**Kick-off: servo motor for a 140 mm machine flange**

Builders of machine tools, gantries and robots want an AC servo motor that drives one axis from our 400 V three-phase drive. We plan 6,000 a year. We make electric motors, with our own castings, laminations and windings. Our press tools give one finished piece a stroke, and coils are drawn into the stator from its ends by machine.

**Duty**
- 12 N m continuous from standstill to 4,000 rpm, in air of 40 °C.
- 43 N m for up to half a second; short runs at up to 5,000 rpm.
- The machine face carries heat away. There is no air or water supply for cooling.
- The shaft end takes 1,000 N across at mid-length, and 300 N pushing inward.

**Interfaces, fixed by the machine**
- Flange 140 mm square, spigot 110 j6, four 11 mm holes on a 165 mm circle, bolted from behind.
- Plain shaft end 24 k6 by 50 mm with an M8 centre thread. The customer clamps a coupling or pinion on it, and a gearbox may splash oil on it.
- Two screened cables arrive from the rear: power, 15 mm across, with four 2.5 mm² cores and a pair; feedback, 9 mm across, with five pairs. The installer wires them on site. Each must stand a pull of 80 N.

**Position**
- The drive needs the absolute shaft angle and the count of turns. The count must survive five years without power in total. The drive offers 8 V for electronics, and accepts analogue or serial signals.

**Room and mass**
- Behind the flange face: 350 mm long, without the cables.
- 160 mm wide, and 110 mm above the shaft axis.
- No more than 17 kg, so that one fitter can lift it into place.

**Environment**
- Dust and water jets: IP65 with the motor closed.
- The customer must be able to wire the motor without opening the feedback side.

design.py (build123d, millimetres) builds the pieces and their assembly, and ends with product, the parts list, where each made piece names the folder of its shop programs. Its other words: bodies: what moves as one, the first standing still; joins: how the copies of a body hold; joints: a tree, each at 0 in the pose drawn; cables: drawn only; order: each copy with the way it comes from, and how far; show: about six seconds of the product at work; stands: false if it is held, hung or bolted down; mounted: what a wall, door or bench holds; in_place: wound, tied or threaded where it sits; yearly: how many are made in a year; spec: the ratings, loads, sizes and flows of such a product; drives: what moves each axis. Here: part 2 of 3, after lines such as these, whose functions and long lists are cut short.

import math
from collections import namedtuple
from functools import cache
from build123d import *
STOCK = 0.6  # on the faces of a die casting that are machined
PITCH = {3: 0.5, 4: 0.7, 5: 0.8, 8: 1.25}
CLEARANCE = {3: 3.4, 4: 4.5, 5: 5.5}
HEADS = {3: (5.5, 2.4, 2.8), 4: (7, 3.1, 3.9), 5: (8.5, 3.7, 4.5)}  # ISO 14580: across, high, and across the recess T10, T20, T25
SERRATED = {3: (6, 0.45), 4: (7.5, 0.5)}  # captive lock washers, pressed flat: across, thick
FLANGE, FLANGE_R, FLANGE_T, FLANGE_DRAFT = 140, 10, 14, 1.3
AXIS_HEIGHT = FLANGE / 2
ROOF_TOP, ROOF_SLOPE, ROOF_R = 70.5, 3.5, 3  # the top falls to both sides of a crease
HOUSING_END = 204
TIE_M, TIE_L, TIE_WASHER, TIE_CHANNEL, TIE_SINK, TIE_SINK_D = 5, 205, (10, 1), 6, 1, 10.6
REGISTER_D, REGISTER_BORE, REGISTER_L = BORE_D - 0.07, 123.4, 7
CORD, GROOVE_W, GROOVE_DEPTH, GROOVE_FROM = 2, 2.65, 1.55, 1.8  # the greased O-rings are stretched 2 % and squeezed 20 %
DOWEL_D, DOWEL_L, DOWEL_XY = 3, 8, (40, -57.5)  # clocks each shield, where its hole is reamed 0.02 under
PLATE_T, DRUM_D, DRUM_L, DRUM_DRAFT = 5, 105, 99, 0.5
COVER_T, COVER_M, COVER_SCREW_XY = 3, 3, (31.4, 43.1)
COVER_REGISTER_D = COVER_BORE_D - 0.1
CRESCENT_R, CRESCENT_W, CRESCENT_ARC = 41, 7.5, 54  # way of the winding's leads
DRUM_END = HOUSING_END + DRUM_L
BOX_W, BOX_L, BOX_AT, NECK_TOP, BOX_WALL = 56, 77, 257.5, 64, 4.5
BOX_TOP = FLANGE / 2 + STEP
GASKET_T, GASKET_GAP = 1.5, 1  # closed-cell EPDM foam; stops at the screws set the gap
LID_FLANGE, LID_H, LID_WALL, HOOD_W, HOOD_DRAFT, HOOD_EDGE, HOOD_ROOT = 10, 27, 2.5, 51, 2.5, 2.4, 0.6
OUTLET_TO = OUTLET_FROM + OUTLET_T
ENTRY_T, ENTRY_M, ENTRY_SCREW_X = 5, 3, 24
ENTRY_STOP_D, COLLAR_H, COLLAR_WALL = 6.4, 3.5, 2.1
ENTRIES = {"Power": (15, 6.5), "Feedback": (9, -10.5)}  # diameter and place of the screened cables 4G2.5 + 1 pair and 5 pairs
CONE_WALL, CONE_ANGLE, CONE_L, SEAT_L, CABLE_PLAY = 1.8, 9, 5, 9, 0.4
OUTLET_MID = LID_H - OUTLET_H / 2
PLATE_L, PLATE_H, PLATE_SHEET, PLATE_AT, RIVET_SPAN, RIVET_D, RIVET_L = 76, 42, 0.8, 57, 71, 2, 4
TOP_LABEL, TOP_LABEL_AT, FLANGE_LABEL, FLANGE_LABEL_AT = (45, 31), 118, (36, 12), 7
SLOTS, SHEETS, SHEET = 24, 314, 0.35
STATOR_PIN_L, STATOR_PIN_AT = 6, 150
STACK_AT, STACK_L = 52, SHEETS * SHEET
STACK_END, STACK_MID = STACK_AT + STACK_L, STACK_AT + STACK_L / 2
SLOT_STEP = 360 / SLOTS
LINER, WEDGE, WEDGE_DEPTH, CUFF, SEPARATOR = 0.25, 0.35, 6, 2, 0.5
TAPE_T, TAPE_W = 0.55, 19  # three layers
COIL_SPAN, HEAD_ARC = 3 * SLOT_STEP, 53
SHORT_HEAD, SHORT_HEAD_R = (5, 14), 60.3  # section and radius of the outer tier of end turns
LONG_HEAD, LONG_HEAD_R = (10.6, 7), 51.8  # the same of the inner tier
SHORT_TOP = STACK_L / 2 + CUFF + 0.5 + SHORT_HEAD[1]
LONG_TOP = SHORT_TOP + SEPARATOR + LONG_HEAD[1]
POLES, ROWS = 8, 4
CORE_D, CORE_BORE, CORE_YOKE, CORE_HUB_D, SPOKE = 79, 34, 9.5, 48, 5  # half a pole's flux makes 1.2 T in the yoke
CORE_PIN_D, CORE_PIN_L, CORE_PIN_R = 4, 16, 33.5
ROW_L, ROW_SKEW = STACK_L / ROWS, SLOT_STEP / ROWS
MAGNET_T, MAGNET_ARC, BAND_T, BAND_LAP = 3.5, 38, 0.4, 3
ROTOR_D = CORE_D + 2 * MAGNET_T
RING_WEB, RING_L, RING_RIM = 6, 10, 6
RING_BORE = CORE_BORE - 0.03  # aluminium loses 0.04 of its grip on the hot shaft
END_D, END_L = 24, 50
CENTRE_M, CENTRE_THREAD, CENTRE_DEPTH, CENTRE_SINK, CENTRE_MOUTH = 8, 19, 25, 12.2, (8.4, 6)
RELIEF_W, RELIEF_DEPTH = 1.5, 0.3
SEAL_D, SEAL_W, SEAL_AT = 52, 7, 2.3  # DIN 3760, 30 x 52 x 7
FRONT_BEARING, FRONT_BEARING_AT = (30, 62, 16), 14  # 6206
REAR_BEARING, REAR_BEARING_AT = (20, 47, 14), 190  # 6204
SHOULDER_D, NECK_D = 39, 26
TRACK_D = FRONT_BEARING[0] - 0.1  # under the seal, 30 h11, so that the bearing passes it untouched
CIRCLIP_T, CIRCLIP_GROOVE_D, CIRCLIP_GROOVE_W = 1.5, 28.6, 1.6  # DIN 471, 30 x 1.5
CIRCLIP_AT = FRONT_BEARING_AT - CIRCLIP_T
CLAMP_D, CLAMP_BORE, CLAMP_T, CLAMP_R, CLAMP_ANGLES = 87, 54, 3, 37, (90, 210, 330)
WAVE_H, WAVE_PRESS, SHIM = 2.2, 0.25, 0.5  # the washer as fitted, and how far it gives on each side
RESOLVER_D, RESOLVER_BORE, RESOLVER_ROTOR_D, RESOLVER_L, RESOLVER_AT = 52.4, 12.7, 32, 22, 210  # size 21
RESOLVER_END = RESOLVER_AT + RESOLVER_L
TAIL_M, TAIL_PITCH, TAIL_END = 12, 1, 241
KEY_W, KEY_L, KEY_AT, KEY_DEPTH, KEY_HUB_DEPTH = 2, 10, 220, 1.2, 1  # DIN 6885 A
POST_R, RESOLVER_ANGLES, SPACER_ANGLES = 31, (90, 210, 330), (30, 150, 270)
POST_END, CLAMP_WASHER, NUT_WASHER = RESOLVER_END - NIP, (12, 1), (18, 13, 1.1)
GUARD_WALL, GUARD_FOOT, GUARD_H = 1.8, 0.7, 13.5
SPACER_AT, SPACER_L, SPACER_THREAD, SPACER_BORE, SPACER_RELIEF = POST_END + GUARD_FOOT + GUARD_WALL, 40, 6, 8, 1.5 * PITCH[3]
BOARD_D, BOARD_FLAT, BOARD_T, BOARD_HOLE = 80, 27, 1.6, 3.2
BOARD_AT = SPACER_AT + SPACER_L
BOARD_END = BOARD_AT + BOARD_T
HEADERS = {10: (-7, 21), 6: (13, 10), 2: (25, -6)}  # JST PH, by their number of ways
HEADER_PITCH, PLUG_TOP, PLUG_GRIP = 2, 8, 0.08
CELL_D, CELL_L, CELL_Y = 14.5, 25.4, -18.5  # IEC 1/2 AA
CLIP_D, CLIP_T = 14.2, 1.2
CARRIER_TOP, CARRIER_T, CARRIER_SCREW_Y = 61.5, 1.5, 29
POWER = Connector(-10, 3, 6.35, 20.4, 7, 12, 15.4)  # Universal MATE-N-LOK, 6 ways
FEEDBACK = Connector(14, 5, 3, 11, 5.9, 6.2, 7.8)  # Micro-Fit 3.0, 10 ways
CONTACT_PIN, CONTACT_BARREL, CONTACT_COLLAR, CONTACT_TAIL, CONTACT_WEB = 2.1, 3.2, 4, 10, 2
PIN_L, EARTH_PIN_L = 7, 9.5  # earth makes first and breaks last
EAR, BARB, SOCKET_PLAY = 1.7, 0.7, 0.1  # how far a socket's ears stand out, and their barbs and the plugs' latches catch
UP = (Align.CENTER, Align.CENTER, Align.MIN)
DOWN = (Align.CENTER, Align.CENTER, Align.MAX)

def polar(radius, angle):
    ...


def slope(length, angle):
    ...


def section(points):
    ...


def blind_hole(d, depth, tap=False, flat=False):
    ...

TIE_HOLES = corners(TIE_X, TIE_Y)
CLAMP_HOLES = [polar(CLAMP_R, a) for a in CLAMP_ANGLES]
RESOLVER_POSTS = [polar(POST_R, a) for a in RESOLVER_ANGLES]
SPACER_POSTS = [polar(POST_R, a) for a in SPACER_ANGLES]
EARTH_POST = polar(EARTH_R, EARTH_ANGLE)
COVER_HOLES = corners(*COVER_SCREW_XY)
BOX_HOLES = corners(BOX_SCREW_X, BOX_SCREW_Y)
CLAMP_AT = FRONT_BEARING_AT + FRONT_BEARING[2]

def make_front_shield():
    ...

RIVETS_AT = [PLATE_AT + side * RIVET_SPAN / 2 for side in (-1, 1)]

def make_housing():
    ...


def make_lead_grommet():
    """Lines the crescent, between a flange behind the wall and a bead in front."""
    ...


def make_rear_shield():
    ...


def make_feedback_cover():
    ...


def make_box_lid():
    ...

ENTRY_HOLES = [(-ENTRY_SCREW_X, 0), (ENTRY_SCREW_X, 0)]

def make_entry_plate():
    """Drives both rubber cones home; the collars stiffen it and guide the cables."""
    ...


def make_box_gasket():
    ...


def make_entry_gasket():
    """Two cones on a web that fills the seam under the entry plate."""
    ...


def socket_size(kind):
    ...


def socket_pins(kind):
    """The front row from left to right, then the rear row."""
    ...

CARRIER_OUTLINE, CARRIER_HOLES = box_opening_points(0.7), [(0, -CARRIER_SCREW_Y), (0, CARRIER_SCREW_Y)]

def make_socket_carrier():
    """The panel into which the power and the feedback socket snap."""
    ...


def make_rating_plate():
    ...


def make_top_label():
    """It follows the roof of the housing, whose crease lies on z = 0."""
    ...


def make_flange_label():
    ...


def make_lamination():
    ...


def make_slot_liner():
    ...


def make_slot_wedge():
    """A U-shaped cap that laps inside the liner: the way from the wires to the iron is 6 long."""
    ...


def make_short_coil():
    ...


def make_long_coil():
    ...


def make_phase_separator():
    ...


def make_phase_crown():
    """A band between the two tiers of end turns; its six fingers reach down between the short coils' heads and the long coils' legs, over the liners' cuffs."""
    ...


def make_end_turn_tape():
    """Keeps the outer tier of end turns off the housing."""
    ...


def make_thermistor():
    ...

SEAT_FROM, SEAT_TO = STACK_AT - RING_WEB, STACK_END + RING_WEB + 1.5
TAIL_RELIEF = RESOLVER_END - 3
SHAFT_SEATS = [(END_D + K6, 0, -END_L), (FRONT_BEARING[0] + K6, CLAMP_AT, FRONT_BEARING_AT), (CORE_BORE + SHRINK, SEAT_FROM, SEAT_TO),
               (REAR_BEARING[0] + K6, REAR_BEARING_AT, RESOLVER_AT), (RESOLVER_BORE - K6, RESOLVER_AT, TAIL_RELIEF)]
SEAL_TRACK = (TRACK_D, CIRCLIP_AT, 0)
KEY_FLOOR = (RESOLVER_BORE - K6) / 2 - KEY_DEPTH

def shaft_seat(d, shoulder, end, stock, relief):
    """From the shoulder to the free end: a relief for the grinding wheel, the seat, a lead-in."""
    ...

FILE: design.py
def shaft_contour(stock=0.0, relief=True):
    """The front and the rear contour, each from the middle shoulder outward."""
    end, front, core, rear, resolver = (shaft_seat(*seat, stock, relief) for seat in SHAFT_SEATS)
    r = SHOULDER_D / 2
    tail = [(TAIL_M / 2 - 0.8, TAIL_RELIEF), (TAIL_M / 2 - 0.8, TAIL_RELIEF + RELIEF_W), (TAIL_M / 2, TAIL_RELIEF + RELIEF_W)] if relief else [(TAIL_M / 2, TAIL_RELIEF)]
    resolver = resolver[:-2] + [(resolver[-2][0], TAIL_RELIEF)]
    edge = CIRCLIP_AT + CIRCLIP_GROOVE_W
    groove = [(CIRCLIP_GROOVE_D / 2, edge), (CIRCLIP_GROOVE_D / 2, CIRCLIP_AT)] if relief else []
    front = [*front[:-2], (front[-2][0], edge), *groove, *shaft_seat(*SEAL_TRACK, stock, False)]
    return ([(r, CLAMP_AT + 0.5), (r - 0.5, CLAMP_AT), *front, *end],
            [(r, SEAT_FROM - 0.5), (r - 0.5, SEAT_FROM), *core, (NECK_D / 2, SEAT_TO, 1), (NECK_D / 2, REAR_BEARING_AT - 0.5), (NECK_D / 2 - 0.5, REAR_BEARING_AT),
             *rear, *resolver, *tail, (TAIL_M / 2, TAIL_END - 0.8), (TAIL_M / 2 - 0.8, TAIL_END)])


CENTRE_DRILL, TAIL_CENTRE_D = 6.8, 4.5


def make_shaft():
    front, rear = shaft_contour()
    with BuildPart() as shaft:
        revolve(section([(0, -END_L), *front[::-1], *rear, (TAIL_CENTRE_D / 2, TAIL_END), (0, TAIL_END - slope(TAIL_CENTRE_D / 2, 60))]), Axis.Z)
        revolve(section([(0, -END_L), (CENTRE_SINK / 2, -END_L), (0, -END_L + slope(CENTRE_SINK / 2, 60))]), Axis.Z, mode=Mode.SUBTRACT)
        with Locations(Location((0, 0, -END_L), (180, 0, 0))):
            add(blind_hole(CENTRE_M, CENTRE_THREAD, True), mode=Mode.SUBTRACT)
            add(blind_hole(CENTRE_DRILL, CENTRE_DEPTH), mode=Mode.SUBTRACT)
            add(blind_hole(*CENTRE_MOUTH), mode=Mode.SUBTRACT)
        with BuildSketch(Plane(origin=(0, KEY_FLOOR, KEY_AT), x_dir=(0, 0, 1), z_dir=(0, 1, 0))):  # keyway of the resolver
            SlotOverall(KEY_L, KEY_W)
        extrude(amount=KEY_W, mode=Mode.SUBTRACT)
    return shaft.part


@cache
def core_outline():
    """Ribs on the rim space the magnets."""
    with BuildSketch() as rim:
        Circle(CORE_D / 2)
        with PolarLocations(CORE_D / 2, POLES, 180 / POLES):
            RectangleRounded(2.4, 2 * slope(CORE_D / 2, 180 / POLES - MAGNET_ARC / 2) - 0.3, 0.6)
    return rim.sketch


CORE_PIN_HOLES = [polar(CORE_PIN_R, ROW_SKEW / 2), polar(CORE_PIN_R, 180 - ROW_SKEW / 2)]


@cache
def core_windows():
    """With two pin holes: pinned to its neighbour half a turn round, a core stands one step of the skew further on."""
    with BuildSketch() as windows:
        Circle(CORE_D / 2 - CORE_YOKE)
        Circle(CORE_HUB_D / 2, mode=Mode.SUBTRACT)
        with PolarLocations(CORE_D / 4, POLES):
            Rectangle(CORE_D / 2, SPOKE, mode=Mode.SUBTRACT)
        fillet(windows.vertices(), 2.5)
        with Locations(*CORE_PIN_HOLES):
            Circle(CORE_PIN_D / 2)
    return windows.sketch


CORE_SEAT = [(CORE_BORE / 2 + 0.5, ROW_L), (CORE_BORE / 2, ROW_L - 0.5), (CORE_BORE / 2, 0.5), (CORE_BORE / 2 + 0.5, 0)]


def make_rotor_core():
    with BuildPart() as core:
        extrude(core_outline(), amount=ROW_L)
        extrude(core_windows(), amount=ROW_L, mode=Mode.SUBTRACT)
        revolve(section([*CORE_SEAT, (0, 0), (0, ROW_L)]), Axis.Z, mode=Mode.SUBTRACT)
    return core.part


def make_magnet():
    with BuildPart() as magnet:
        with BuildSketch(Plane.XZ.rotated((0, 0, -MAGNET_ARC / 2))):
            with Locations(((CORE_D + MAGNET_T) / 2, 0)):
                Rectangle(MAGNET_T, ROW_L - 0.3)
        revolve(axis=Axis.Z, revolution_arc=MAGNET_ARC)
    return magnet.part


def sleeve(outer, inner, length):
    with BuildPart() as ring:
        Cylinder(outer / 2, length, align=UP)
        Hole(inner / 2)
    return ring.part


def make_rotor_band():
    return sleeve(ROTOR_D + 2 * BAND_T, ROTOR_D, STACK_L + 2 * BAND_LAP)


RING_OUTSIDE = [(ROTOR_D / 2 - 0.5, RING_L), (ROTOR_D / 2, RING_L - 0.5), (ROTOR_D / 2, 0)]
RING_INSIDE = [(ROTOR_D / 2 - RING_RIM, RING_L), (ROTOR_D / 2 - RING_RIM, RING_WEB, 1), (RING_BORE / 2 + 0.4, RING_WEB), (RING_BORE / 2, RING_WEB - 0.4),
               (RING_BORE / 2, 0.4), (RING_BORE / 2 + 0.4, 0)]


def make_balance_ring():
    """The rotor is balanced by drilling into the rim."""
    with BuildPart() as ring:
        revolve(section(RING_OUTSIDE + RING_INSIDE[::-1]), Axis.Z)
    return ring.part


def make_clamp_plate():
    with BuildPart() as plate:
        Cylinder(CLAMP_D / 2, CLAMP_T, align=UP)
        Hole(CLAMP_BORE / 2)
        with Locations(*CLAMP_HOLES):
            Hole(CLEARANCE[4] / 2)
    return plate.part


# ---------------------------------------------------------------- feedback

def make_resolver_guard():
    """Keeps the leads off the turning nut."""
    base, w = GUARD_FOOT, GUARD_WALL
    with BuildPart() as guard:
        with BuildSketch(Plane.XY.offset(base)):
            Circle(19.5)
            with Locations(*[Location(polar(POST_R / 2 + 6, a), a) for a in SPACER_ANGLES]):
                SlotCenterToCenter(POST_R - 12, 9)
        extrude(amount=w)
        revolve(section([(0, base), (19, base), (14, GUARD_H, 3), (0, GUARD_H)]), Axis.Z)
        revolve(section([(0, base), (19 - 1.07 * w, base), (14 - 0.68 * w, GUARD_H - w, 1.2), (0, GUARD_H - w)]), Axis.Z, mode=Mode.SUBTRACT)
        with Locations(*SPACER_POSTS):
            Cone(3.7, 3.9, base, align=UP)
            Hole(CLEARANCE[3] / 2)
    return guard.part


def header_pins(ways):
    x, y = HEADERS[ways]
    return [(x + HEADER_PITCH * (k - (ways - 1) / 2), y) for k in range(ways)]


def make_feedback_board():
    with BuildPart() as board:
        with BuildSketch():
            Circle(BOARD_D / 2)
            with Locations((0, BOARD_FLAT)):
                Rectangle(BOARD_D, BOARD_D, align=(Align.CENTER, Align.MIN), mode=Mode.SUBTRACT)
            with Locations(*SPACER_POSTS):
                Circle(BOARD_HOLE / 2, mode=Mode.SUBTRACT)
        extrude(amount=BOARD_T)
    return board.part


# ---------------------------------------------------------------- bought parts

def screw(d, length, washer=None):
    """A cheese head screw ISO 14580 with a hexalobular recess. A washer is rolled in under its head; it bears on z = 0."""
    head, high, recess = HEADS[d]
    across, thick = washer or (head, 0)
    tip, end, top = 0.12 * d, thick - length, thick + high
    seat = [(across / 2, 0), (across / 2, thick)] if washer else []
    with BuildPart() as part:
        revolve(section([(0, end), (d / 2 - tip, end), (d / 2, end + tip), (d / 2, 0), *seat, (head / 2, thick), (head / 2, top, 0.35 * high), (0, top)]), Axis.Z)
        with BuildSketch(Plane.XY.offset(top)):
            Circle(recess / 2)
            with PolarLocations(0.53 * recess, 6):
                Circle(0.17 * recess, mode=Mode.SUBTRACT)
        extrude(amount=-0.5 * high, mode=Mode.SUBTRACT)
    return part.part


def make_circlip():
    """Sprung into its groove; the ring thins towards its two lugs."""
    inner, back, lug, wide, gap, hole = CIRCLIP_GROOVE_D / 2, 3.5, 5, 4, 4.2, 2
    across = (gap + wide) / 2
    down = math.sqrt((inner + lug - hole) ** 2 - across ** 2)
    with BuildPart() as ring:
        with BuildSketch() as flat:
            with Locations((0, 0.2 * back)):
                Circle(inner + 0.8 * back)
            with Locations((-across, -0.6 * inner), (across, -0.6 * inner)):
                Rectangle(wide, inner + lug, align=(Align.CENTER, Align.MAX))
            Circle(inner + lug, mode=Mode.INTERSECT)
            Circle(inner, mode=Mode.SUBTRACT)
            Rectangle(gap, inner + 2 * lug, align=(Align.CENTER, Align.MAX), mode=Mode.SUBTRACT)
            fillet(flat.vertices(), 0.15 * back)
            with Locations((-across, -down), (across, -down)):
                Circle(hole / 2, mode=Mode.SUBTRACT)
        extrude(amount=CIRCLIP_T)
    return ring.part


def make_resolver_key():
    with BuildPart() as key:
        with BuildSketch():
            SlotOverall(KEY_L, KEY_W)
        extrude(amount=KEY_W)
        chamfer(key.edges().filter_by(Plane.XY), 0.2)
    return key.part


def make_core_pin():
    wall = 0.2 * CORE_PIN_D
    with BuildPart() as pin:
        Cylinder(CORE_PIN_D / 2, CORE_PIN_L, align=DOWN)
        chamfer(pin.edges().filter_by(GeomType.CIRCLE), 0.75, wall / 2)
        Hole(CORE_PIN_D / 2 - wall)
        Box(0.12 * CORE_PIN_D, CORE_PIN_D, CORE_PIN_L, align=(Align.CENTER, Align.MAX, Align.MAX), mode=Mode.SUBTRACT)
    return pin.part


def bearing_sizes(bearing):
    """Radius of the inner land, of the balls' track and of the outer land, and that of a ball."""
    bore, outer, _ = bearing
    return [bore / 2 + share * (outer - bore) for share in (0.16, 0.25, 0.34)] + [0.15 * (outer - bore)]


def inner_ring(bearing):
    """With the balls."""
    r, w, (land, track, _, ball) = bearing[0] / 2, bearing[2], bearing_sizes(bearing)
    with BuildPart() as ring:
        revolve(section([(r, 0, 0.8), (land, 0), (land, w), (r, w, 0.8)]), Axis.Z)
        with Locations((0, 0, w / 2)):
            with PolarLocations(track, 9):
                Sphere(ball)
    return ring.part


def outer_ring(bearing):
    """With both seals."""
    r, w, (low, track, land, ball) = bearing[1] / 2, bearing[2], bearing_sizes(bearing)
    seal = [(land, 1.4), (low + 0.1, 1.4), (low + 0.1, 0.6), (land, 0.6), (land, 0), (r, 0, 0.8)]
    with BuildPart() as ring:
        revolve(section(seal + [(p[0], w - p[1], *p[2:]) for p in seal[::-1]]), Axis.Z)
        with Locations((0, 0, w / 2)):
            Torus(track, ball + 0.02, mode=Mode.SUBTRACT)
    return ring.part


def make_shaft_seal():
    """The closed side lies on z = 0; the sprung lip faces the gearbox."""
    r, w = TRACK_D / 2, SEAL_W
    h = SEAL_D / 2 - r
    case = [(0.93, 0), (1, 0.1), (1, 0.9), (0.93, 1), (0.76, 1), (0.72, 0.95), (0.72, 0.28)]
    lip = [(0.3, 0.28), (0.25, 0.42), (0.3, 0.56), (0.45, 0.56), (0.5, 0.7), (0.5, 0.88), (0.42, 0.95), (0.23, 0.95), (0, 0.72), (0.2, 0.28), (0.22, 0)]
    with BuildPart() as seal:
        revolve(section([(r + a * h, b * w) for a, b in case] + [(r + a * w, b * w) for a, b in lip]), Axis.Z)
    return seal.part


def make_wave_washer():
    """Open at a gap, so that it clings in the bearing's seat and keeps the shim behind it."""
    sheet, gap, outer = 0.6, 6, REAR_BEARING[1] / 2 + 0.04
    wave = (WAVE_H - sheet) / 2 + WAVE_PRESS
    angles = [gap / 2 + (360 - gap) * k / 36 for k in range(37)]
    rims = [Edge.make_spline([(*polar(r, a), wave + wave * math.cos(math.radians(3 * a))) for a in angles]) for r in (outer - 3.7, outer)]
    with BuildPart() as washer:
        extrude(Face.make_surface_from_curves(*rims), amount=sheet, dir=(0, 0, 1))
    return washer.part


def o_ring(register_d):
    """As it is stretched on the floor of its groove."""
    with BuildPart() as ring:
        Torus(register_d / 2 - GROOVE_DEPTH + CORD / 2, CORD / 2)
    return ring.part


def make_resolver_stator():
    r, bore = RESOLVER_D / 2, RESOLVER_ROTOR_D / 2 + 0.4
    with BuildPart() as stator:
        revolve(section([(bore, 0), (r - 0.5, 0), (r, 0.5), (r, 16), (r - 1.2, 16), (r - 1.2, 18), (r, 18), (r, RESOLVER_L), (bore, RESOLVER_L)]), Axis.Z)
        with Locations((-r, 0, RESOLVER_L), (r, 0, RESOLVER_L)):  # slots for the pin spanner that turns it to its angle
            Box(8, 3, 2.5, align=DOWN, mode=Mode.SUBTRACT)
    return stator.part


def make_resolver_rotor():
    r, bore = RESOLVER_ROTOR_D / 2, RESOLVER_BORE / 2
    with BuildPart() as rotor:  # ring transformer in front, wound core behind
        revolve(section([(bore + 0.3, 0), (r, 0), (r, 7), (r - 3, 8), (r - 3, 11), (r, 12), (r, 19), (r - 3, RESOLVER_L), (bore, RESOLVER_L), (bore, 0.3)]), Axis.Z)
        Box(KEY_W, bore + KEY_HUB_DEPTH, RESOLVER_L, align=(Align.CENTER, Align.MIN, Align.MIN), mode=Mode.SUBTRACT)
    return rotor.part


def hexagon(across, length):
    with BuildPart() as body:
        Cylinder(0.58 * across, length, align=UP)
        chamfer(body.edges().filter_by(GeomType.CIRCLE), min(0.08 * across, length / 4))
        with BuildSketch():
            RegularPolygon(across / 2, 6, major_radius=False)
        extrude(amount=length, mode=Mode.INTERSECT)
    return body.part


def make_resolver_nut():
    with BuildPart() as nut:
        add(hexagon(18, 6))
        Hole(TAIL_M / 2)
    return nut.part


def make_spacer():
    across, r = 5.5, 1.5
    with BuildPart() as spacer:
        Cylinder(0.59 * across, SPACER_L, align=UP)
        chamfer(spacer.edges().filter_by(GeomType.CIRCLE), 0.08 * across)
        with BuildSketch():
            RegularPolygon(across / 2, 6, major_radius=False, rotation=30)
        extrude(amount=SPACER_L, mode=Mode.INTERSECT)
        with Locations((0, 0, SPACER_L)):
            Cylinder(r, SPACER_BORE, align=DOWN, mode=Mode.SUBTRACT)
        Cylinder(r - 0.65 * PITCH[3], SPACER_RELIEF, align=DOWN)
        with Locations((0, 0, -SPACER_RELIEF)):
            Cylinder(r, SPACER_THREAD - SPACER_RELIEF, align=DOWN)
        chamfer(spacer.edges().group_by(Axis.Z)[0], 0.6 * PITCH[3])
    return spacer.part


BLIND_L = COLLAR_H + ENTRY_T + GASKET_GAP + CONE_L + 1


def blind_plug(d):
    """Stands in for a cable until the motor is wired."""
    r = d / 2
    with BuildPart() as body:
        revolve(section([(0, -1), (r - 1.5, -1), (r - 1.5, -BLIND_L), (r - 0.5, -BLIND_L), (r, 1 - BLIND_L), (r, 0), (r + 1, 0), (r + 1, 1.5, 0.8), (0, 1.5)]), Axis.Z)
    return body.part


def pockets(kind, across):
    """One for each contact; the first is square, which keys the plug."""
    first, *others = socket_pins(kind)
    with BuildSketch() as cells:
        with Locations(first):
            Rectangle(across, across)
        with Locations(*others):
            Circle(across / 2)
    return cells.sketch


def latch_sides(kind):
    """Angle and distance of each wall with a latch: both ends of the power plug, the front of the feedback plug."""
    width, length = socket_size(kind)
    return [(0, width / 2), (180, width / 2)] if kind is POWER else [(270, length / 2)]


def on_wall(angle, wall, points):
    """An upright outline, measured outward from a wall."""
    return Rot(0, 0, angle) * section([(wall + x, z) for x, z in points])


def socket_housing(kind):
    """Its flange lies on the carrier, two sprung ears catch under it, and a ledge takes each latch of the plug."""
    (width, length), top, under = socket_size(kind), kind.above, -CARRIER_T
    ear = [(-0.2, -10), (1, -10), (EAR, -8.5), (EAR, under - 3), (EAR + BARB, under - 0.4), (EAR + BARB, under), (EAR, under), (EAR, 0), (0.8, 0), (0.8, -8.5), (-0.2, -8.5)]
    ledge = [(-0.2, top - 2.5), (BARB + SOCKET_PLAY, top - 2.5), (BARB + SOCKET_PLAY, top - 2), (-0.2, top)]
    with BuildPart() as body:
        with Locations((0, 0, -kind.below)):
            Box(width, length, kind.below + top, align=UP)
        Box(width, length + 3, 1.2, align=UP)
        for angle in (0, 180):
            extrude(on_wall(angle, width / 2, ear), amount=2.5, both=True)
        for angle, wall in latch_sides(kind):
            extrude(on_wall(angle, wall, ledge), amount=2, both=True)
        extrude(Plane.XY.offset(top) * pockets(kind, 0.85 * kind.pitch), amount=-kind.depth, mode=Mode.SUBTRACT)
    return body.part


def make_power_socket():
    with BuildPart() as body:
        add(socket_housing(POWER))
        with Locations(*[(x, y, POWER.above - POWER.depth - CONTACT_WEB) for x, y in socket_pins(POWER)]):
            Cylinder(CONTACT_BARREL / 2 + 0.05, CONTACT_WEB, align=UP, mode=Mode.SUBTRACT)
            Cylinder(CONTACT_COLLAR / 2 + 0.3, POWER.below, align=DOWN, mode=Mode.SUBTRACT)
    return body.part


def make_feedback_socket():
    """With its ten pins."""
    with BuildPart() as body:
        add(socket_housing(FEEDBACK))
        with Locations(*[(x, y, FEEDBACK.above - FEEDBACK.depth) for x, y in socket_pins(FEEDBACK)]):
            Box(0.64, 0.64, FEEDBACK.depth - 1.5, align=UP)
    return body.part


def cable_plug(kind):
    """Latched in its socket; the installer crimps its contacts on the cable and clicks them in from above."""
    top, near, far = kind.above, BARB + 2 * SOCKET_PLAY, BARB + 2 * SOCKET_PLAY + 1
    root, end, hook = top + 0.45 * kind.plug, top + kind.plug, top - 2.55
    latch = [(-0.2, root), (near, root), (near, hook), (SOCKET_PLAY, hook), (SOCKET_PLAY, hook - 0.4), (near, hook - 1.9), (far, hook - 1.9),
             (far, root + 1.5), (far + 1, end), (near + 1, end), (near, root + 1.5), (-0.2, root + 1.5)]
    with BuildPart() as body:
        with Locations((0, 0, top)):
            Box(*socket_size(kind), kind.plug, align=UP)
        extrude(Plane.XY.offset(top) * pockets(kind, 0.85 * kind.pitch - SOCKET_PLAY), amount=0.3 - kind.depth)
        for angle, wall in latch_sides(kind):
            extrude(on_wall(angle, wall, latch), amount=2, both=True)
        with Locations(*socket_pins(kind)):
            Hole(0.33 * kind.pitch)
    return body.part


def contact(length):
    """Crimped on its lead, then pushed up into the power socket until the sprung barb opens over the floor of its pocket."""
    r, collar, pin, under = CONTACT_BARREL / 2, CONTACT_COLLAR / 2, CONTACT_PIN / 2, -CONTACT_WEB
    with BuildPart() as part:
        revolve(section([(0, -CONTACT_TAIL), (r, -CONTACT_TAIL), (r, under - 1), (collar, under - 1), (collar, under), (r, under), (r, 0), (collar, 0),
                         (pin, 2), (pin, length, 0.8 * pin), (0, length)]), Axis.Z)
    return part.part


def header(ways):
    width = HEADER_PITCH * ways + 1.9
    with BuildPart() as shroud:
        Box(width, 4.5, 6, align=UP)
        with Locations((0, 0, 1.8)):
            Box(width - 1, 3.5, 5, align=UP, mode=Mode.SUBTRACT)
            with Locations((0, -2, 0)):  # the keyway
                Box(width - 4.4, 1.5, 5, align=UP, mode=Mode.SUBTRACT)
    return shroud.part


def plug(ways):
    width = HEADER_PITCH * ways + 1.9
    with BuildPart() as body:
        with Locations((0, 0, 1.8)):
            Box(width - 1 + PLUG_GRIP, 3.5, 4.2, align=UP)
            with Locations((0, -1.9, 0)):
                Box(width - 4.6, 0.7, 4.2, align=UP)
        with Locations((0, 0, 6)):
            Box(width, 4.5, PLUG_TOP - 6, align=UP)
    return body.part


def make_cell():
    with BuildPart() as cell:
        Cylinder(CELL_D / 2, CELL_L)
        fillet(cell.edges().filter_by(GeomType.CIRCLE), 0.8)
    return cell.part


def make_cell_clip():
    """A P-clip; its screw stands on the origin."""
    reach, r = CELL_Y + POST_R, CELL_D / 2
    with BuildPart() as clip:
        with BuildSketch(Plane.YZ):
            with Locations((reach, r + CLIP_T)):
                Circle(r + CLIP_T)
            with Locations((-4.5, 0)):
                Rectangle(reach + 4.5, 2 * CLIP_T, align=(Align.MIN, Align.MIN))
            with Locations((reach, r + CLIP_T)):
                Circle(CLIP_D / 2, mode=Mode.SUBTRACT)
        extrude(amount=4.5, both=True)
        Cylinder(CLEARANCE[3] / 2, 3 * CLIP_T, align=UP, mode=Mode.SUBTRACT)
    return clip.part


LUG_T, LUG_L = 0.8, 12


def make_earth_lug():
    with BuildPart() as lug:
        with BuildSketch():
            Circle(4.25)
            with Locations((4, 0)):
                Rectangle(8, 3.4)
            Circle(2.15, mode=Mode.SUBTRACT)
        extrude(amount=LUG_T)
        with BuildSketch(Plane.YZ.offset(7)):
            with Locations((0, 2)):
                Circle(2)
        extrude(amount=LUG_L - 7)
    return lug.part


def dowel_pin(length):
    with BuildPart() as dowel:
        Cylinder(DOWEL_D / 2, length, align=UP)
        chamfer(dowel.edges().filter_by(GeomType.CIRCLE), 0.3)
    return dowel.part


def make_rivet():
    r = RIVET_D / 2
    with BuildPart() as pin:
        revolve(section([(0, -RIVET_L), (r - 0.25, -RIVET_L), (r + 0.03, 0.6 - RIVET_L), (r + 0.03, 0), (1.75, 0), (1.75, 1.2, 1.1), (0, 1.2)]), Axis.Z)
    return pin.part


# ---------------------------------------------------------------- assembly

MOTOR = Plane(origin=(0, 0, AXIS_HEIGHT), x_dir=(-1, 0, 0), z_dir=(0, 1, 0)).location
LID = Location((0, BOX_AT, AXIS_HEIGHT + BOX_TOP + GASKET_GAP))
CARRIER = Location((0, BOX_AT, AXIS_HEIGHT + CARRIER_TOP))
OUTLET = LID * Location((0, OUTLET_TO, OUTLET_MID), (-90, 0, 0))
ENTRY = OUTLET * Pos(0, 0, GASKET_GAP)
SIDE = Plane(origin=(FLANGE / 2, PLATE_AT, AXIS_HEIGHT), x_dir=(0, 1, 0), z_dir=(1, 0, 0)).location
FLIP = Rot(180, 0, 0)
SLOT_ANGLES = [SLOT_STEP * (k + 0.5) for k in range(SLOTS)]
SHORT_ANGLES, LONG_ANGLES = range(0, 360, 60), range(30, 360, 60)
ROW_ANGLES = [ROW_SKEW * (k - (ROWS - 1) / 2) for k in range(ROWS)]
CORE_ANGLES = [a + 180 * k for k, a in enumerate(ROW_ANGLES)]
SENSOR_ANGLE, LUG_ANGLE = 105, 100
TIE_AT = HOUSING_END + PLATE_T - TIE_SINK
POWER_SOCKET, FEEDBACK_SOCKET = CARRIER * Pos(0, POWER.y), CARRIER * Pos(0, FEEDBACK.y)
CONTACTS = POWER_SOCKET * Pos(0, 0, POWER.above - POWER.depth)
PHASE_PINS, EARTH_PIN, SENSOR_PINS = socket_pins(POWER)[:3], socket_pins(POWER)[3], socket_pins(POWER)[4:]
# thread, length and captive washer
SMALL_SCREW, SHELL_SCREW, LID_SCREW, CLAMP_SCREW = (3, 8), (3, 12, SERRATED[3]), (4, 20, SERRATED[4]), (4, 12, SERRATED[4])
RESOLVER_SCREW, TIE_SCREW = (4, 12, CLAMP_WASHER), (TIE_M, TIE_L, TIE_WASHER)
GROOVE_MID = GROOVE_FROM + GROOVE_W / 2
CELL_AT = BOARD_END + CLIP_T + CELL_D / 2


def at(station, place=(0, 0), angle=0):
    """A place on the motor's axis, or beside it."""
    return MOTOR * Location((*place, station), (0, 0, angle))


if __name__ == "__main__":
    lamination, liner, wedge, separator = make_lamination(), make_slot_liner(), make_slot_wedge(), make_phase_separator()
    short_coil, long_coil, crown, tape = make_short_coil(), make_long_coil(), make_phase_crown(), make_end_turn_tape()
    core, spring_pin, magnet, ring = make_rotor_core(), make_core_pin(), make_magnet(), make_balance_ring()
    small_screw, shell_screw, lid_screw = screw(*SMALL_SCREW), screw(*SHELL_SCREW), screw(*LID_SCREW)
    clamp_screw, resolver_screw, tie_screw = screw(*CLAMP_SCREW), screw(*RESOLVER_SCREW), screw(*TIE_SCREW)
    large_ring, spacer, pin, dowel, rivet = o_ring(REGISTER_D), make_spacer(), contact(PIN_L), dowel_pin(DOWEL_L), make_rivet()
    assembly = Compound(children=[
        at(0) * make_front_shield(),  # Front shield-1
        at(FLANGE_T) * make_housing(),  # Housing-1
        at(HOUSING_END) * make_rear_shield(),  # Rear shield-1
        at(HOUSING_END) * make_lead_grommet(),  # Lead grommet-1
        at(DRUM_END) * make_feedback_cover(),  # Feedback cover-1
        LID * make_box_lid(),  # Box lid-1
        ENTRY * make_entry_plate(),  # Entry plate-1
        LID * Pos(0, 0, -(GASKET_GAP + GASKET_T) / 2) * make_box_gasket(),  # Box gasket-1
        OUTLET * make_entry_gasket(),  # Entry gasket-1
        ENTRY * Pos(ENTRIES["Power"][1], 0, ENTRY_T + COLLAR_H) * blind_plug(ENTRIES["Power"][0]),  # Power blind plug-1
        ENTRY * Pos(ENTRIES["Feedback"][1], 0, ENTRY_T + COLLAR_H) * blind_plug(ENTRIES["Feedback"][0]),  # Feedback blind plug-1
        *[ENTRY * Pos(x, y, ENTRY_T) * shell_screw for x, y in ENTRY_HOLES],  # Entry screw
        *[LID * Pos(x, y, LID_FLANGE) * lid_screw for x, y in BOX_HOLES],  # Lid screw
        *[at(DRUM_END + COVER_T, p) * shell_screw for p in COVER_HOLES],  # Cover screw
        *[at(TIE_AT, p) * tie_screw for p in TIE_HOLES],  # Tie screw
        Location((0, STATOR_PIN_AT, 0)) * dowel_pin(STATOR_PIN_L),  # Stator pin-1
        *[at(z - DOWEL_L / 2, DOWEL_XY) * dowel for z in (FLANGE_T, HOUSING_END)],  # Dowel
        *[at(z) * large_ring for z in (FLANGE_T + GROOVE_MID, HOUSING_END - GROOVE_MID)],  # Shield O-ring
        at(DRUM_END - GROOVE_MID) * o_ring(COVER_REGISTER_D),  # Cover O-ring-1
        SIDE * make_rating_plate(),  # Rating plate-1
        *[SIDE * Pos(z - PLATE_AT, 0, PLATE_SHEET) * rivet for z in RIVETS_AT],  # Plate rivet
        Location((0, TOP_LABEL_AT, AXIS_HEIGHT + ROOF_TOP)) * make_top_label(),  # Top label-1
        Location((0, FLANGE_LABEL_AT, FLANGE - slope(FLANGE_LABEL_AT + STOCK, FLANGE_DRAFT)), (-FLANGE_DRAFT, 0, 0)) * make_flange_label(),  # Flange label-1
        *[at(STACK_AT + k * SHEET) * lamination for k in range(SHEETS)],  # Lamination
        *[at(STACK_MID, angle=a) * liner for a in SLOT_ANGLES],  # Slot liner
        *[at(STACK_MID, angle=a) * wedge for a in SLOT_ANGLES],  # Slot wedge
        *[at(STACK_MID, angle=a) * short_coil for a in SHORT_ANGLES],  # Short coil
        *[at(STACK_MID, angle=a) * long_coil for a in LONG_ANGLES],  # Long coil
        *[at(z, polar(LONG_HEAD_R, a), a) * separator for z in (STACK_MID - SHORT_TOP - SEPARATOR, STACK_MID + SHORT_TOP) for a in LONG_ANGLES],  # Phase separator
        at(STACK_MID) * FLIP * crown,  # Phase crown-1
        at(STACK_MID) * crown,  # Phase crown-2
        *[at(z) * tape for z in (STACK_AT - 0.5 - TAPE_W, STACK_END + 0.5)],  # End turn tape

        at(STACK_MID + LONG_TOP, polar(LONG_HEAD_R, SENSOR_ANGLE), SENSOR_ANGLE) * make_thermistor(),  # Thermistor-1
        at(0) * make_shaft(),  # Shaft-1
        *[at(STACK_AT + k * ROW_L, angle=a) * core for k, a in enumerate(CORE_ANGLES)],  # Rotor core
        *[at(STACK_AT + k * ROW_L + CORE_PIN_L / 2, angle=a) * Pos(*CORE_PIN_HOLES[0]) * spring_pin for k, a in enumerate(CORE_ANGLES[:-1], 1)],  # Core pin
        *[at(STACK_AT + (k + 0.5) * ROW_L, angle=a + 360 * n / POLES) * magnet for k, a in enumerate(ROW_ANGLES) for n in range(POLES)],  # Magnet
        at(STACK_AT - BAND_LAP) * make_rotor_band(),  # Rotor band-1
        at(STACK_AT) * FLIP * ring,  # Balance ring-1
        at(STACK_END) * ring,  # Balance ring-2
        at(FRONT_BEARING_AT) * inner_ring(FRONT_BEARING),  # Front bearing inner ring-1
        at(FRONT_BEARING_AT) * outer_ring(FRONT_BEARING),  # Front bearing outer ring-1
        at(CIRCLIP_AT) * make_circlip(),  # Bearing circlip-1
        at(CLAMP_AT) * make_clamp_plate(),  # Clamp plate-1
        *[at(CLAMP_AT + CLAMP_T, p) * clamp_screw for p in CLAMP_HOLES],  # Clamp screw
        at(SEAL_AT + SEAL_W) * FLIP * make_shaft_seal(),  # Shaft seal-1
        at(REAR_BEARING_AT) * inner_ring(REAR_BEARING),  # Rear bearing inner ring-1
        at(REAR_BEARING_AT) * outer_ring(REAR_BEARING),  # Rear bearing outer ring-1
        at(REAR_BEARING_AT + REAR_BEARING[2] - WAVE_PRESS) * make_wave_washer(),  # Wave washer-1
        at(REAR_BEARING_AT + REAR_BEARING[2] + WAVE_H) * sleeve(46.8, 37, SHIM),  # Shim ring-1
        at(RESOLVER_AT) * make_resolver_stator(),  # Resolver stator-1
        at(RESOLVER_AT) * make_resolver_rotor(),  # Resolver rotor-1
        at(KEY_AT, (0, KEY_FLOOR)) * Rot(-90, 0, 90) * make_resolver_key(),  # Resolver key-1
        at(RESOLVER_END) * sleeve(*NUT_WASHER),  # Nut lock washer-1
        at(RESOLVER_END + NUT_WASHER[2]) * make_resolver_nut(),  # Resolver nut-1
        *[at(RESOLVER_END, p) * resolver_screw for p in RESOLVER_POSTS],  # Resolver screw
        at(POST_END) * make_resolver_guard(),  # Resolver guard-1
        *[at(SPACER_AT, p) * spacer for p in SPACER_POSTS],  # Board spacer
        at(BOARD_AT) * make_feedback_board(),  # Feedback board-1
        *[at(BOARD_END, p) * small_screw for p in SPACER_POSTS[:2]],  # Board screw
        at(BOARD_END + 2 * CLIP_T, SPACER_POSTS[2]) * small_screw,  # Clip screw-1
        at(BOARD_END, SPACER_POSTS[2]) * make_cell_clip(),  # Cell clip-1
        at(CELL_AT, (0, CELL_Y)) * Rot(0, 90, 0) * make_cell(),  # Lithium cell-1
        at(BOARD_END, HEADERS[10]) * header(10),  # Harness header-1
        at(BOARD_END, HEADERS[10]) * plug(10),  # Harness plug-1
        at(BOARD_END, HEADERS[6]) * header(6),  # Resolver header-1
        at(BOARD_END, HEADERS[6]) * plug(6),  # Resolver plug-1
        at(BOARD_END, HEADERS[2]) * header(2),  # Cell header-1
        at(BOARD_END, HEADERS[2]) * plug(2),  # Cell plug-1
        at(POST_END, EARTH_POST, LUG_ANGLE) * make_earth_lug(),  # Earth lug-1
        at(POST_END + LUG_T, EARTH_POST) * clamp_screw,  # Earth screw-1
        CARRIER * make_socket_carrier(),  # Socket carrier-1
        *[CARRIER * Pos(x, y) * small_screw for x, y in CARRIER_HOLES],  # Carrier screw
        POWER_SOCKET * make_power_socket(),  # Power socket-1
        POWER_SOCKET * cable_plug(POWER),  # Power plug-1
        FEEDBACK_SOCKET * make_feedback_socket(),  # Feedback socket-1
        FEEDBACK_SOCKET * cable_plug(FEEDBACK),  # Feedback plug-1
        *[CONTACTS * Pos(x, y) * pin for x, y in PHASE_PINS],  # Power contact
        CONTACTS * Pos(*EARTH_PIN) * contact(EARTH_PIN_L),  # Earth contact-1
        *[CONTACTS * Pos(x, y) * pin for x, y in SENSOR_PINS],  # Signal contact
    ])


def spot(x, y, station):
    return [round(-x, 2), round(station, 2), round(AXIS_HEIGHT + y, 2)]


def through(x, y, station, way):
    return ["frame", spot(x, y, station), [round(-way[0], 3), round(way[2], 3), round(way[1], 3)]]


def round_the_stator(radius, angle, station, outward=0.0, onward=0.0, rearward=0.0):
    (rx, ry), (tx, ty) = polar(outward, angle), polar(onward, angle + 90)
    return through(*polar(radius, angle), station, (rx + tx, ry + ty, rearward))


def under_socket(kind, pin, height):
    """A lead that rises to its contact."""
    return through(-pin[0], height, BOX_AT + kind.y + pin[1], (0, 1, 0))


def service_loop(lane, pin, radius):
    """From the crescent, round a loop under the power socket and up into its contact: 100 long, so that the carrier lifts 60 out of the box."""
    y, station, aside = math.sqrt(CRESCENT_R ** 2 - lane ** 2), BOX_AT + POWER.y + pin[1] + radius, -pin[0] - lane
    lean = aside / (5 * radius)
    return [through(lane, y, HOUSING_END, (0, 0, 1)), through(lane, y, HOUSING_END + 14, (0, 0, 1)), through(lane, LOOP_TOP, station, (0, 0, 1)),
            through(lane + 0.15 * aside, LOOP_TOP - radius, station + radius, (lean, -1, 0)), through(lane + 0.6 * aside, LOOP_TOP - 2 * radius, station, (1.5 * lean, 0, -1)),
            under_socket(POWER, pin, LOOP_TOP - radius), under_socket(POWER, pin, TAILS)]


def coil_link(start, end, station):
    """From the end turn at one angle to that at another; the long coils lie at 30 degrees and every 60 on."""
    way = math.copysign(1, end - start)
    ends = [(LONG_HEAD_R, STACK_MID + LONG_TOP) if a % 60 else (SHORT_HEAD_R, STACK_MID + SHORT_TOP) for a in (start, end)]
    lane = [round_the_stator(SHORT_HEAD_R - 2, start + (end - start) * f, station, onward=way) for f in (0.33, 0.67)]
    return [round_the_stator(ends[0][0], start, ends[0][1], onward=0.6 * way, rearward=0.8), *lane, round_the_stator(ends[1][0], end, ends[1][1], onward=0.6 * way, rearward=-0.8)]


def cable(d, colour, points):
    return {"d": d, "finish": f"{colour} plastic", "through": points}


HEAD_END, PLUG_END = STACK_MID + LONG_TOP, BOARD_END + PLUG_TOP
PHASES = [("grey", 30, 48, 10.5), ("black", 90, 86, 3.2), ("brown", 150, 132, -10.5)]  # colour, first coil, where the lead leaves it, its lane in the crescent
SENSOR_LANES, LOOP_TOP, TAILS = (-14, -16.5), 39, CARRIER_TOP + POWER.above - POWER.depth - CONTACT_TAIL
LUG_END = [a + b for a, b in zip(EARTH_POST, polar(LUG_L, LUG_ANGLE))]

# Supply and signals. The inverter with its fuses and stop circuit stands in a cabinet and is left out; until its two cables are fitted, blind plugs shut the entries.
#   U, V, W: from the inverter, to 400 V, 17.5 A lasting and 79 A peak; power plug and socket, 2.5 mm2 leads, four coils a phase in series, star point.
#     U is brown, V black and W grey, from left to right as seen from the cable entry; in this order they turn the shaft clockwise, seen on its end (IEC 60034-8).
#   Earth, with the cable's screen: the leading contact of the power socket, 2.5 mm2 lead, ring lug on a faced, bare post of the rear shield.
#   Thermistor: the drive's temperature input, 2.5 V at most, which stops the inverter at 155 C; two signal contacts in the power socket.
#   8 V, 80 mA from the drive, with clock, data and the three resolver pairs: feedback plug and socket, ten wires, header J1 of the board.
#   Resolver: 7 V at 4 kHz, 60 mA, from the drive through the board, or pulses from the board; six-core lead on J2.
#   3.6 V, 14 uA from the lithium cell on J3, behind a silicon diode and 1 k against charging: keeps the turn counter running while the drive is off.
#   Sensor beside the cell, on the board: reported on the data line, it stops the inverter at 100 C; at rated load and speed the cell reaches 93 C in air of 40 C.
cables = [
    *[cable(3, colour, [round_the_stator(LONG_HEAD_R - 2.5, leaves, HEAD_END, outward=-0.75, rearward=0.66), *service_loop(lane, pin, 10)])
      for (colour, _, leaves, lane), pin in zip(PHASES, PHASE_PINS)],
    *[cable(2.2, colour, coil_link(first + 90 * k, first + 90 * (k + 1), HEAD_END + 4 + 2.4 * n)) for n, (colour, first, _, _) in enumerate(PHASES) for k in range(3)],
    *[cable(2.2, "white", coil_link(start, 360, HEAD_END + 11.5)) for start in (300, 420)],
    cable(3, "green", [through(*LUG_END, POST_END + 2, (*polar(1, LUG_ANGLE), 0)), through(31, 27, POST_END + 10, (-0.6, 0.4, 0.7)),
                       through(10 - EARTH_PIN[0], LOOP_TOP - 10, BOX_AT + POWER.y + EARTH_PIN[1], (-1, 0, 0)), under_socket(POWER, EARTH_PIN, LOOP_TOP), under_socket(POWER, EARTH_PIN, TAILS)]),
    *[cable(1.2, "white", [round_the_stator(LONG_HEAD_R - 2.5, SENSOR_ANGLE + side, HEAD_END + 1.2, outward=-1, rearward=0.3), *service_loop(lane, pin, 6)])
      for lane, pin, side in zip(SENSOR_LANES, SENSOR_PINS, (-2, 2))],
    cable(3.2, "black", [round_the_stator(23, 60, RESOLVER_END, rearward=1), through(HEADERS[6][0], BOARD_FLAT + 6, BOARD_AT - 6, (0, 0, 1)),
                         through(HEADERS[6][0], BOARD_FLAT + 6, PLUG_END + 2, (0, 0, 1)), through(HEADERS[6][0], (BOARD_FLAT + 6 + HEADERS[6][1]) / 2, PLUG_END + 13.5, (0, -1, 0)),
                         through(*HEADERS[6], PLUG_END, (0, 0, -1))]),
    *[cable(1, colour, [through(x, y, PLUG_END, (0, 0, 1)), through(x, y + 7.5, PLUG_END + 7.5, (0, 1, 0)), through(x * 0.7 - 0.3 * pin[0], y + 16, PLUG_END, (0, 0.2, -1)),
                        under_socket(FEEDBACK, pin, CARRIER_TOP - FEEDBACK.below)])
      for (x, y), pin, colour in zip(header_pins(10), sorted(socket_pins(FEEDBACK), reverse=True), ("red", "black", "white", "brown", "green", "yellow", "grey", "pink", "blue", "violet"))],
    *[cable(1, colour, [through(CELL_L / 2, CELL_Y + side, CELL_AT, (1, 0, 0.3)), through(x - 2, CELL_Y + 5 + side, PLUG_END + 8, (0.5, 0.85, 0)), through(x, y, PLUG_END, (0, 0, -1))])
      for (x, y), side, colour in zip(header_pins(2), (1.5, -1.5), ("red", "black"))],
]


def copies(name, count, first=1):
    return [f"{name}-{k}" for k in range(first, first + count)]


def thread(male, d, pitch, start, end):
    return {"male": male, "d": d, "pitch": pitch, "from": list(start), "to": list(end)}


def put(names, way, travel):
    return {"put": [names] if isinstance(names, str) else names, "from": way, "travel": travel}


def made(folder, material, finish, **more):
    return {"folder": folder, "material": material, "finish": finish, **more}


def bought(name, material, finish, grams, **more):
    return {"bought": name, "material": material, "finish": finish, "grams": grams, **more}


def bought_screw(size, grams, finish="blackened steel", grade="8.8", threaded=None):
    d, length, washer = (*size, None)[:3]
    name = f"hexalobular socket cheese head screw M{d} x {length}, class {grade}, head as ISO 14580"
    kind = "serrated washer" if washer == SERRATED.get(d) else "washer and locking patch"
    tip = (washer[1] if washer else 0) - length
    return bought(f"{name}, with captive {kind}" if washer else f"{name}, with locking patch", "steel", finish, grams,
                  threads=[thread(True, d, PITCH[d], (0, 0, tip + threaded if threaded else 0), (0, 0, tip))])


FRONT, REAR, TOP, BELOW, RIGHT = [0, -1, 0], [0, 1, 0], [0, 0, 1], [0, 0, -1], [1, 0, 0]
PAINT, DIE_CAST = "#1c1a20 paint", "aluminium A380"
SHEET_COPIES, CORES, MAGNETS = copies("Lamination", SHEETS), copies("Rotor core", ROWS), copies("Magnet", ROWS * POLES)
WIRE = "enamelled copper wire 0.8 mm, class F, 10 turns of 7 strands, set in resin"
RESOLVER = "brushless resolver size 21, 4 cycles a turn, 7 V 4 kHz, with keyway and lead"
FRONT_UNIT = "deep groove ball bearing 6206-2RS C3, 30 x 62 x 16, seals and grease to 150 C"
REAR_UNIT = "deep groove ball bearing 6204-2RS C3, 20 x 47 x 14, seals and grease to 150 C"
POWER_SERIES, FEEDBACK_SERIES = "Universal MATE-N-LOK", "Micro-Fit 3.0"
POWER_CONTACTS = [*copies("Power contact", 3), "Earth contact-1", *copies("Signal contact", 2)]
PLUGS = {"Harness": 10, "Resolver": 6, "Cell": 2}


def slot_at(angle):
    return round(angle / SLOT_STEP - 0.5) % SLOTS + 1


def wedges_of(angles):
    return [f"Slot wedge-{slot_at(a + side * COIL_SPAN / 2)}" for a in angles for side in (-1, 1)]


def stand_out(angle):
    x, y = polar(1, angle)
    return [round(-x, 4), 0, round(y, 4)]


product = {
    "name": "AC servo motor, 140 mm flange, 12 N m",
    "yearly": 6000,
    "pieces": {
        "Front shield": made("front_shield", DIE_CAST, "aluminium"),
        "Housing": made("housing", "aluminium 6063-T6", PAINT),
        "Rear shield": made("rear_shield", DIE_CAST, PAINT),
        "Feedback cover": made("feedback_cover", DIE_CAST, PAINT),
        "Box lid": made("box_lid", DIE_CAST, PAINT),
        "Entry plate": made("entry_plate", DIE_CAST, PAINT),
        "Box gasket": made("box_gasket", "foam", "black rubber"),
        "Entry gasket": made("entry_gasket", "rubber NBR", "black rubber"),
        "Lead grommet": made("lead_grommet", "silicone", "#b5482f rubber"),
        "Rating plate": made("rating_plate", "aluminium 5052-H32", "#3a3840 paint"),
        "Top label": made("top_label", "PET", "white plastic"),
        "Flange label": made("flange_label", "PET", "white plastic"),
        "Lamination": made("lamination", "electrical steel M270-35A", "steel"),
        "Slot liner": made("slot_liner", "PET", "#e8e0c8 plastic", flexible=True),
        "Slot wedge": made("slot_wedge", "PET", "#d8c8a0 plastic", flexible=True),
        "Phase separator": made("phase_separator", "PET", "#e8e0c8 plastic"),
        "Phase crown": made("phase_crown", "PET", "#e8e0c8 plastic", flexible=True),
        "Shaft": made("shaft", "steel C45", "bright steel", threads=[thread(True, TAIL_M, TAIL_PITCH, (0, 0, TAIL_RELIEF + RELIEF_W), (0, 0, TAIL_END))]),
        "Rotor core": made("rotor_core", "sintered steel", "steel"),
        "Balance ring": made("balance_ring", "aluminium 6061-T6", "aluminium"),
        "Clamp plate": made("clamp_plate", "steel DC01", "zinc steel"),
        "Resolver guard": made("resolver_guard", "PA6-GF30", "black plastic"),
        "Socket carrier": made("socket_carrier", "galvanised steel DX51D", "zinc steel"),
        "Feedback board": made("feedback_board", "FR4", "green"),
        # the maker buys wire, tape and roving on the reel and winds them itself; each is listed as it is once wound
        "Short coil": bought(WIRE + ", 0.36 m a turn, 17.5 A, 7 W", "copper", "copper", 120),
        "Long coil": bought(WIRE + ", 0.39 m a turn, 17.5 A, 8 W", "copper", "copper", 130),
        "End turn tape": bought("glass cloth tape 19 x 0.18, class F, wound in place", "glass cloth", "#e8e4d8 plastic", 6, flexible=True),
        "Rotor band": bought("aramid roving with epoxy, wound in place", "aramid cord", "#c9a94a plastic", 17, flexible=True),
        "Thermistor": bought("PTC thermistor 155 C, DIN 44081, with leads", "ceramic", "blue plastic", 1),
        "Magnet": bought("NdFeB arc magnet N38UH, R43 x R39.5 x 27.2, 38 degrees, coated", "neodymium", "nickel", 19.5),
        "Front bearing inner ring": bought(FRONT_UNIT, "bearing steel 100Cr6", "bright steel", 95),
        "Front bearing outer ring": bought(FRONT_UNIT, "bearing steel 100Cr6", "bright steel", 105),
        "Rear bearing inner ring": bought(REAR_UNIT, "bearing steel 100Cr6", "bright steel", 50),
        "Rear bearing outer ring": bought(REAR_UNIT, "bearing steel 100Cr6", "bright steel", 57),
        "Wave washer": bought("gap-type wave spring washer for bearing 6204, clings in a bore of 47, 0.6 thick, 90 N", "spring steel", "bright steel", 2.3, flexible=True),
        "Shim ring": bought("shim ring DIN 988 37 x 47 x 0.5", "spring steel", "bright steel", 2.5),
        "Shaft seal": bought("rotary shaft seal 30 x 52 x 7, type A, FKM", "rubber FKM", "black rubber", 19),
        "Bearing circlip": bought("shaft circlip DIN 471 30 x 1.5, groove 28.6 x 1.6", "spring steel", "blackened spring steel", 3.2),
        "Core pin": bought("slotted spring pin ISO 8752 4 x 16, heavy duty, 11.24 kN", "spring steel", "oiled spring steel", 0.93),
        "Resolver key": bought("parallel key DIN6885 A 2 x 2 x 10, steel C45", "steel C45", "bright steel", 0.3),
        "Shield O-ring": bought("O-ring 124 x 2, FKM 70", "rubber FKM", "black rubber", 2.3),
        "Cover O-ring": bought("O-ring 95 x 2, NBR 70", "rubber NBR", "black rubber", 1.2),
        "Resolver stator": bought(RESOLVER, "steel and copper", "steel", 170),
        "Resolver rotor": bought(RESOLVER, "steel and copper", "copper", 80),
        "Resolver nut": {"bought": "ISO4035 M12x1"},
        "Nut lock washer": bought("serrated safety washer M12, {} x {} x {}".format(*NUT_WASHER), "spring steel", "blackened steel", 1.05),
        "Board spacer": bought("male-female hexagon standoff M3 x 40 + 6, 5.5 across flats, brass", "brass", "brass", 8.9,
                               threads=[thread(True, 3, PITCH[3], (0, 0, -SPACER_RELIEF), (0, 0, -SPACER_THREAD)), thread(False, 3, PITCH[3], (0, 0, SPACER_L), (0, 0, SPACER_L - SPACER_BORE))]),
        "Lithium cell": bought("lithium cell ER14250, high-temperature grade to 125 C, 3.6 V, 0.9 Ah, primary, with leads", "steel can with filling", "#6a4fa0 plastic", 10),
        "Cell clip": bought("nylon P-clip 14.2 mm, 9 wide, M3", "PA6", "white plastic", 0.9, flexible=True),
        **{f"{name} header": bought(f"JST PH header B{ways}B-PH-K, {ways} ways, 2 A, to 105 C", "PA6", "white plastic", 0.1 * ways) for name, ways in PLUGS.items()},
        **{f"{name} plug": bought(f"JST PH plug PHR-{ways} with crimp contacts, 2 A, to 105 C", "PA6", "white plastic", 0.1 * ways) for name, ways in PLUGS.items()},
        "Power socket": bought(f"{POWER_SERIES} panel socket housing, 6 ways, keyed, 600 V, V0, to 125 C", "PA6", "white plastic", 5),
        "Power plug": bought(f"{POWER_SERIES} plug housing, 6 ways, keyed, with two latches, 600 V, V0, to 125 C", "PA6", "white plastic", 4),
        "Feedback socket": bought(f"{FEEDBACK_SERIES} panel socket with crimp pins, 10 ways, keyed, 5 A, to 105 C", "PA6", "black plastic", 2.5),
        "Feedback plug": bought(f"{FEEDBACK_SERIES} plug housing, 10 ways, keyed, with latch, 5 A, to 105 C", "PA6", "black plastic", 1),
        "Power contact": bought(f"{POWER_SERIES} crimp pin contact with sprung barb, for 2.5 mm2, 25 A, 80 A for a second", "brass", "silver", 0.7),
        "Earth contact": bought(f"{POWER_SERIES} crimp earth pin contact, leading by 2.5 mm, with sprung barb, for 2.5 mm2, 25 A", "brass", "silver", 0.8),
        "Signal contact": bought(f"{POWER_SERIES} crimp pin contact with sprung barb, for 0.25 mm2, 5 A", "brass", "gold", 0.6),
        "Earth lug": bought("crimp ring terminal M4, bare, 1.5-2.5 mm2", "copper, tinned", "tin", 0.8),
        **{f"{name} blind plug": bought(f"blind plug for cable glands, {d} mm, polyamide", "PA6", "black plastic", round(0.1 * d, 1)) for name, (d, _) in ENTRIES.items()},
        "Plate rivet": bought("grooved pin 2 x 4, round head, ISO 8746", "brass", "brass", 0.15),
        "Dowel": {"bought": "ISO2338 3x8"},
        "Stator pin": {"bought": "ISO2338 3x6"},
        "Tie screw": bought_screw(TIE_SCREW, 33, grade="10.9", threaded=22),
        "Resolver screw": bought_screw(RESOLVER_SCREW, 2.7, "zinc steel"),
        **{f"{name} screw": bought_screw(SMALL_SCREW, 0.8, "zinc steel") for name in ("Board", "Clip", "Carrier")},
        # the washers' teeth also cut the paint, which earths the lid, the entry plate and the cover; drawn plain
        **{f"{name} screw": bought_screw(CLAMP_SCREW, 2, "zinc steel") for name in ("Clamp", "Earth")},
        **{f"{name} screw": bought_screw(SHELL_SCREW, 1.1) for name in ("Cover", "Entry")},
        "Lid screw": bought_screw(LID_SCREW, 2.8),
    },
    "bodies": {
        "frame": ["Housing-1"],
        "rotor": ["Shaft-1", *CORES, *MAGNETS, *copies("Core pin", ROWS - 1), "Rotor band-1", *copies("Balance ring", 2), "Bearing circlip-1", "Front bearing inner ring-1",
                  "Rear bearing inner ring-1", "Resolver key-1", "Resolver rotor-1", "Nut lock washer-1", "Resolver nut-1"],
    },
    "joins": [
        # the sheets are baked into one stack with their bonding varnish, and the hot housing is shrunk over it
        *[[sheet, "Housing-1", "press"] for sheet in SHEET_COPIES],
        # the impregnating resin bonds the winding and its insulation to the whole stack; one neighbour of each is named
        *[[liner, SHEET_COPIES[0], "glue"] for liner in copies("Slot liner", SLOTS)],
        *[[f"{name}-{k + 1}", f"{insulation}-{slot_at(a + side * COIL_SPAN / 2)}", "glue"] for insulation in ("Slot liner", "Slot wedge")
          for name, angles in (("Short coil", SHORT_ANGLES), ("Long coil", LONG_ANGLES)) for k, a in enumerate(angles) for side in (-1, 1)],
        *[[f"Phase separator-{k + 1}", f"Long coil-{k % 6 + 1}", "glue"] for k in range(12)],
        *[[name, "Short coil-1", "glue"] for name in copies("Phase crown", 2) + copies("End turn tape", 2)],
        ["Thermistor-1", "Long coil-2", "glue"],
        *[[name, "Shaft-1", "press"] for name in (*CORES, *copies("Balance ring", 2), "Front bearing inner ring-1", "Rear bearing inner ring-1")],
        ["Bearing circlip-1", "Shaft-1", "snap"],
        *[[f"Core pin-{k}", CORES[k - side], "press"] for k in range(1, ROWS) for side in (0, 1)],
        *[[name, CORES[k // POLES], "glue"] for k, name in enumerate(MAGNETS)],
        *[["Rotor band-1", name, "glue"] for name in (MAGNETS[0], *copies("Balance ring", 2))],
        ["Shaft seal-1", "Front shield-1", "press"],
        ["Dowel-1", "Front shield-1", "press"],
        ["Dowel-2", "Rear shield-1", "press"],
        ["Stator pin-1", "Housing-1", "press"],  # with sealant
        *[[name, "Housing-1", "press"] for name in copies("Plate rivet", 2)],
        ["Lead grommet-1", "Rear shield-1", "snap"],
        *[[name, "Power socket-1", "snap"] for name in POWER_CONTACTS],
        *[[f"{name} socket-1", "Socket carrier-1", "snap"] for name in ENTRIES],
        *[[f"{name} plug-1", f"{name} socket-1", "snap"] for name in ENTRIES],
        *[[f"{name} blind plug-1", "Entry gasket-1", "press"] for name in ENTRIES],
        *[[f"{name} header-1", "Feedback board-1", "solder"] for name in PLUGS],
        # each plug is keyed and held by the friction lock of its header
        *[[f"{name} plug-1", f"{name} header-1", "press"] for name in PLUGS],
        ["Lithium cell-1", "Cell clip-1", "clamp"],
        ["Top label-1", "Housing-1", "glue"],
        ["Flange label-1", "Front shield-1", "glue"],
    ],
    "joints": [{"name": "shaft", "type": "hinge", "on": "frame", "moves": "rotor", "at": spot(0, 0, FRONT_BEARING_AT), "axis": FRONT}],
    # 40 turns a phase and 8 poles of 2.5 mWb give 0.82 N m/A cold and 0.74 hot: 12 N m at 16 A, and 250 V at the top speed of 5000 rpm
    "drives": [{"joint": "shaft", "by": ["Long coil-1", "Magnet-1"], "rated": 12, "peak": 43, "speed": 30000, "brake": False}],
    # it lies on its flats in store; at work, four M10 bolts through the flange take the torque
    "stands": False,
    "mounted": ["Front shield-1"],
    "cables": cables,
    "order": [
        {"group": "stator", "steps": [
            {"put": [SHEET_COPIES[0]]},
            *[put(sheet, REAR, 5) for sheet in SHEET_COPIES[1:]],
            put(copies("Slot liner", SLOTS), REAR, 120),
            {"put": copies("Short coil", 6), "in_place": "wound"},
            put(wedges_of(SHORT_ANGLES), REAR, 140),
            put(copies("Phase separator", 6), FRONT, 10),
            put(copies("Phase separator", 6, 7), REAR, 10),
            put("Phase crown-1", FRONT, 30),
            put("Phase crown-2", REAR, 30),
            # the inserting tool draws the long coils in with their wedges behind them, in one stroke
            put(wedges_of(LONG_ANGLES), REAR, 140),
            {"put": copies("Long coil", 6), "in_place": "wound"},
            {"put": copies("End turn tape", 2), "in_place": "wound"},
            put("Thermistor-1", REAR, 10)]},
        {"group": "front end", "steps": [
            {"put": ["Front shield-1"]},
            put(["Front bearing inner ring-1", "Front bearing outer ring-1"], REAR, 25),
            put("Clamp plate-1", REAR, 10),
            put(copies("Clamp screw", 3), REAR, 20),
            put("Dowel-1", REAR, 15),
            put("Shield O-ring-1", REAR, 20)]},
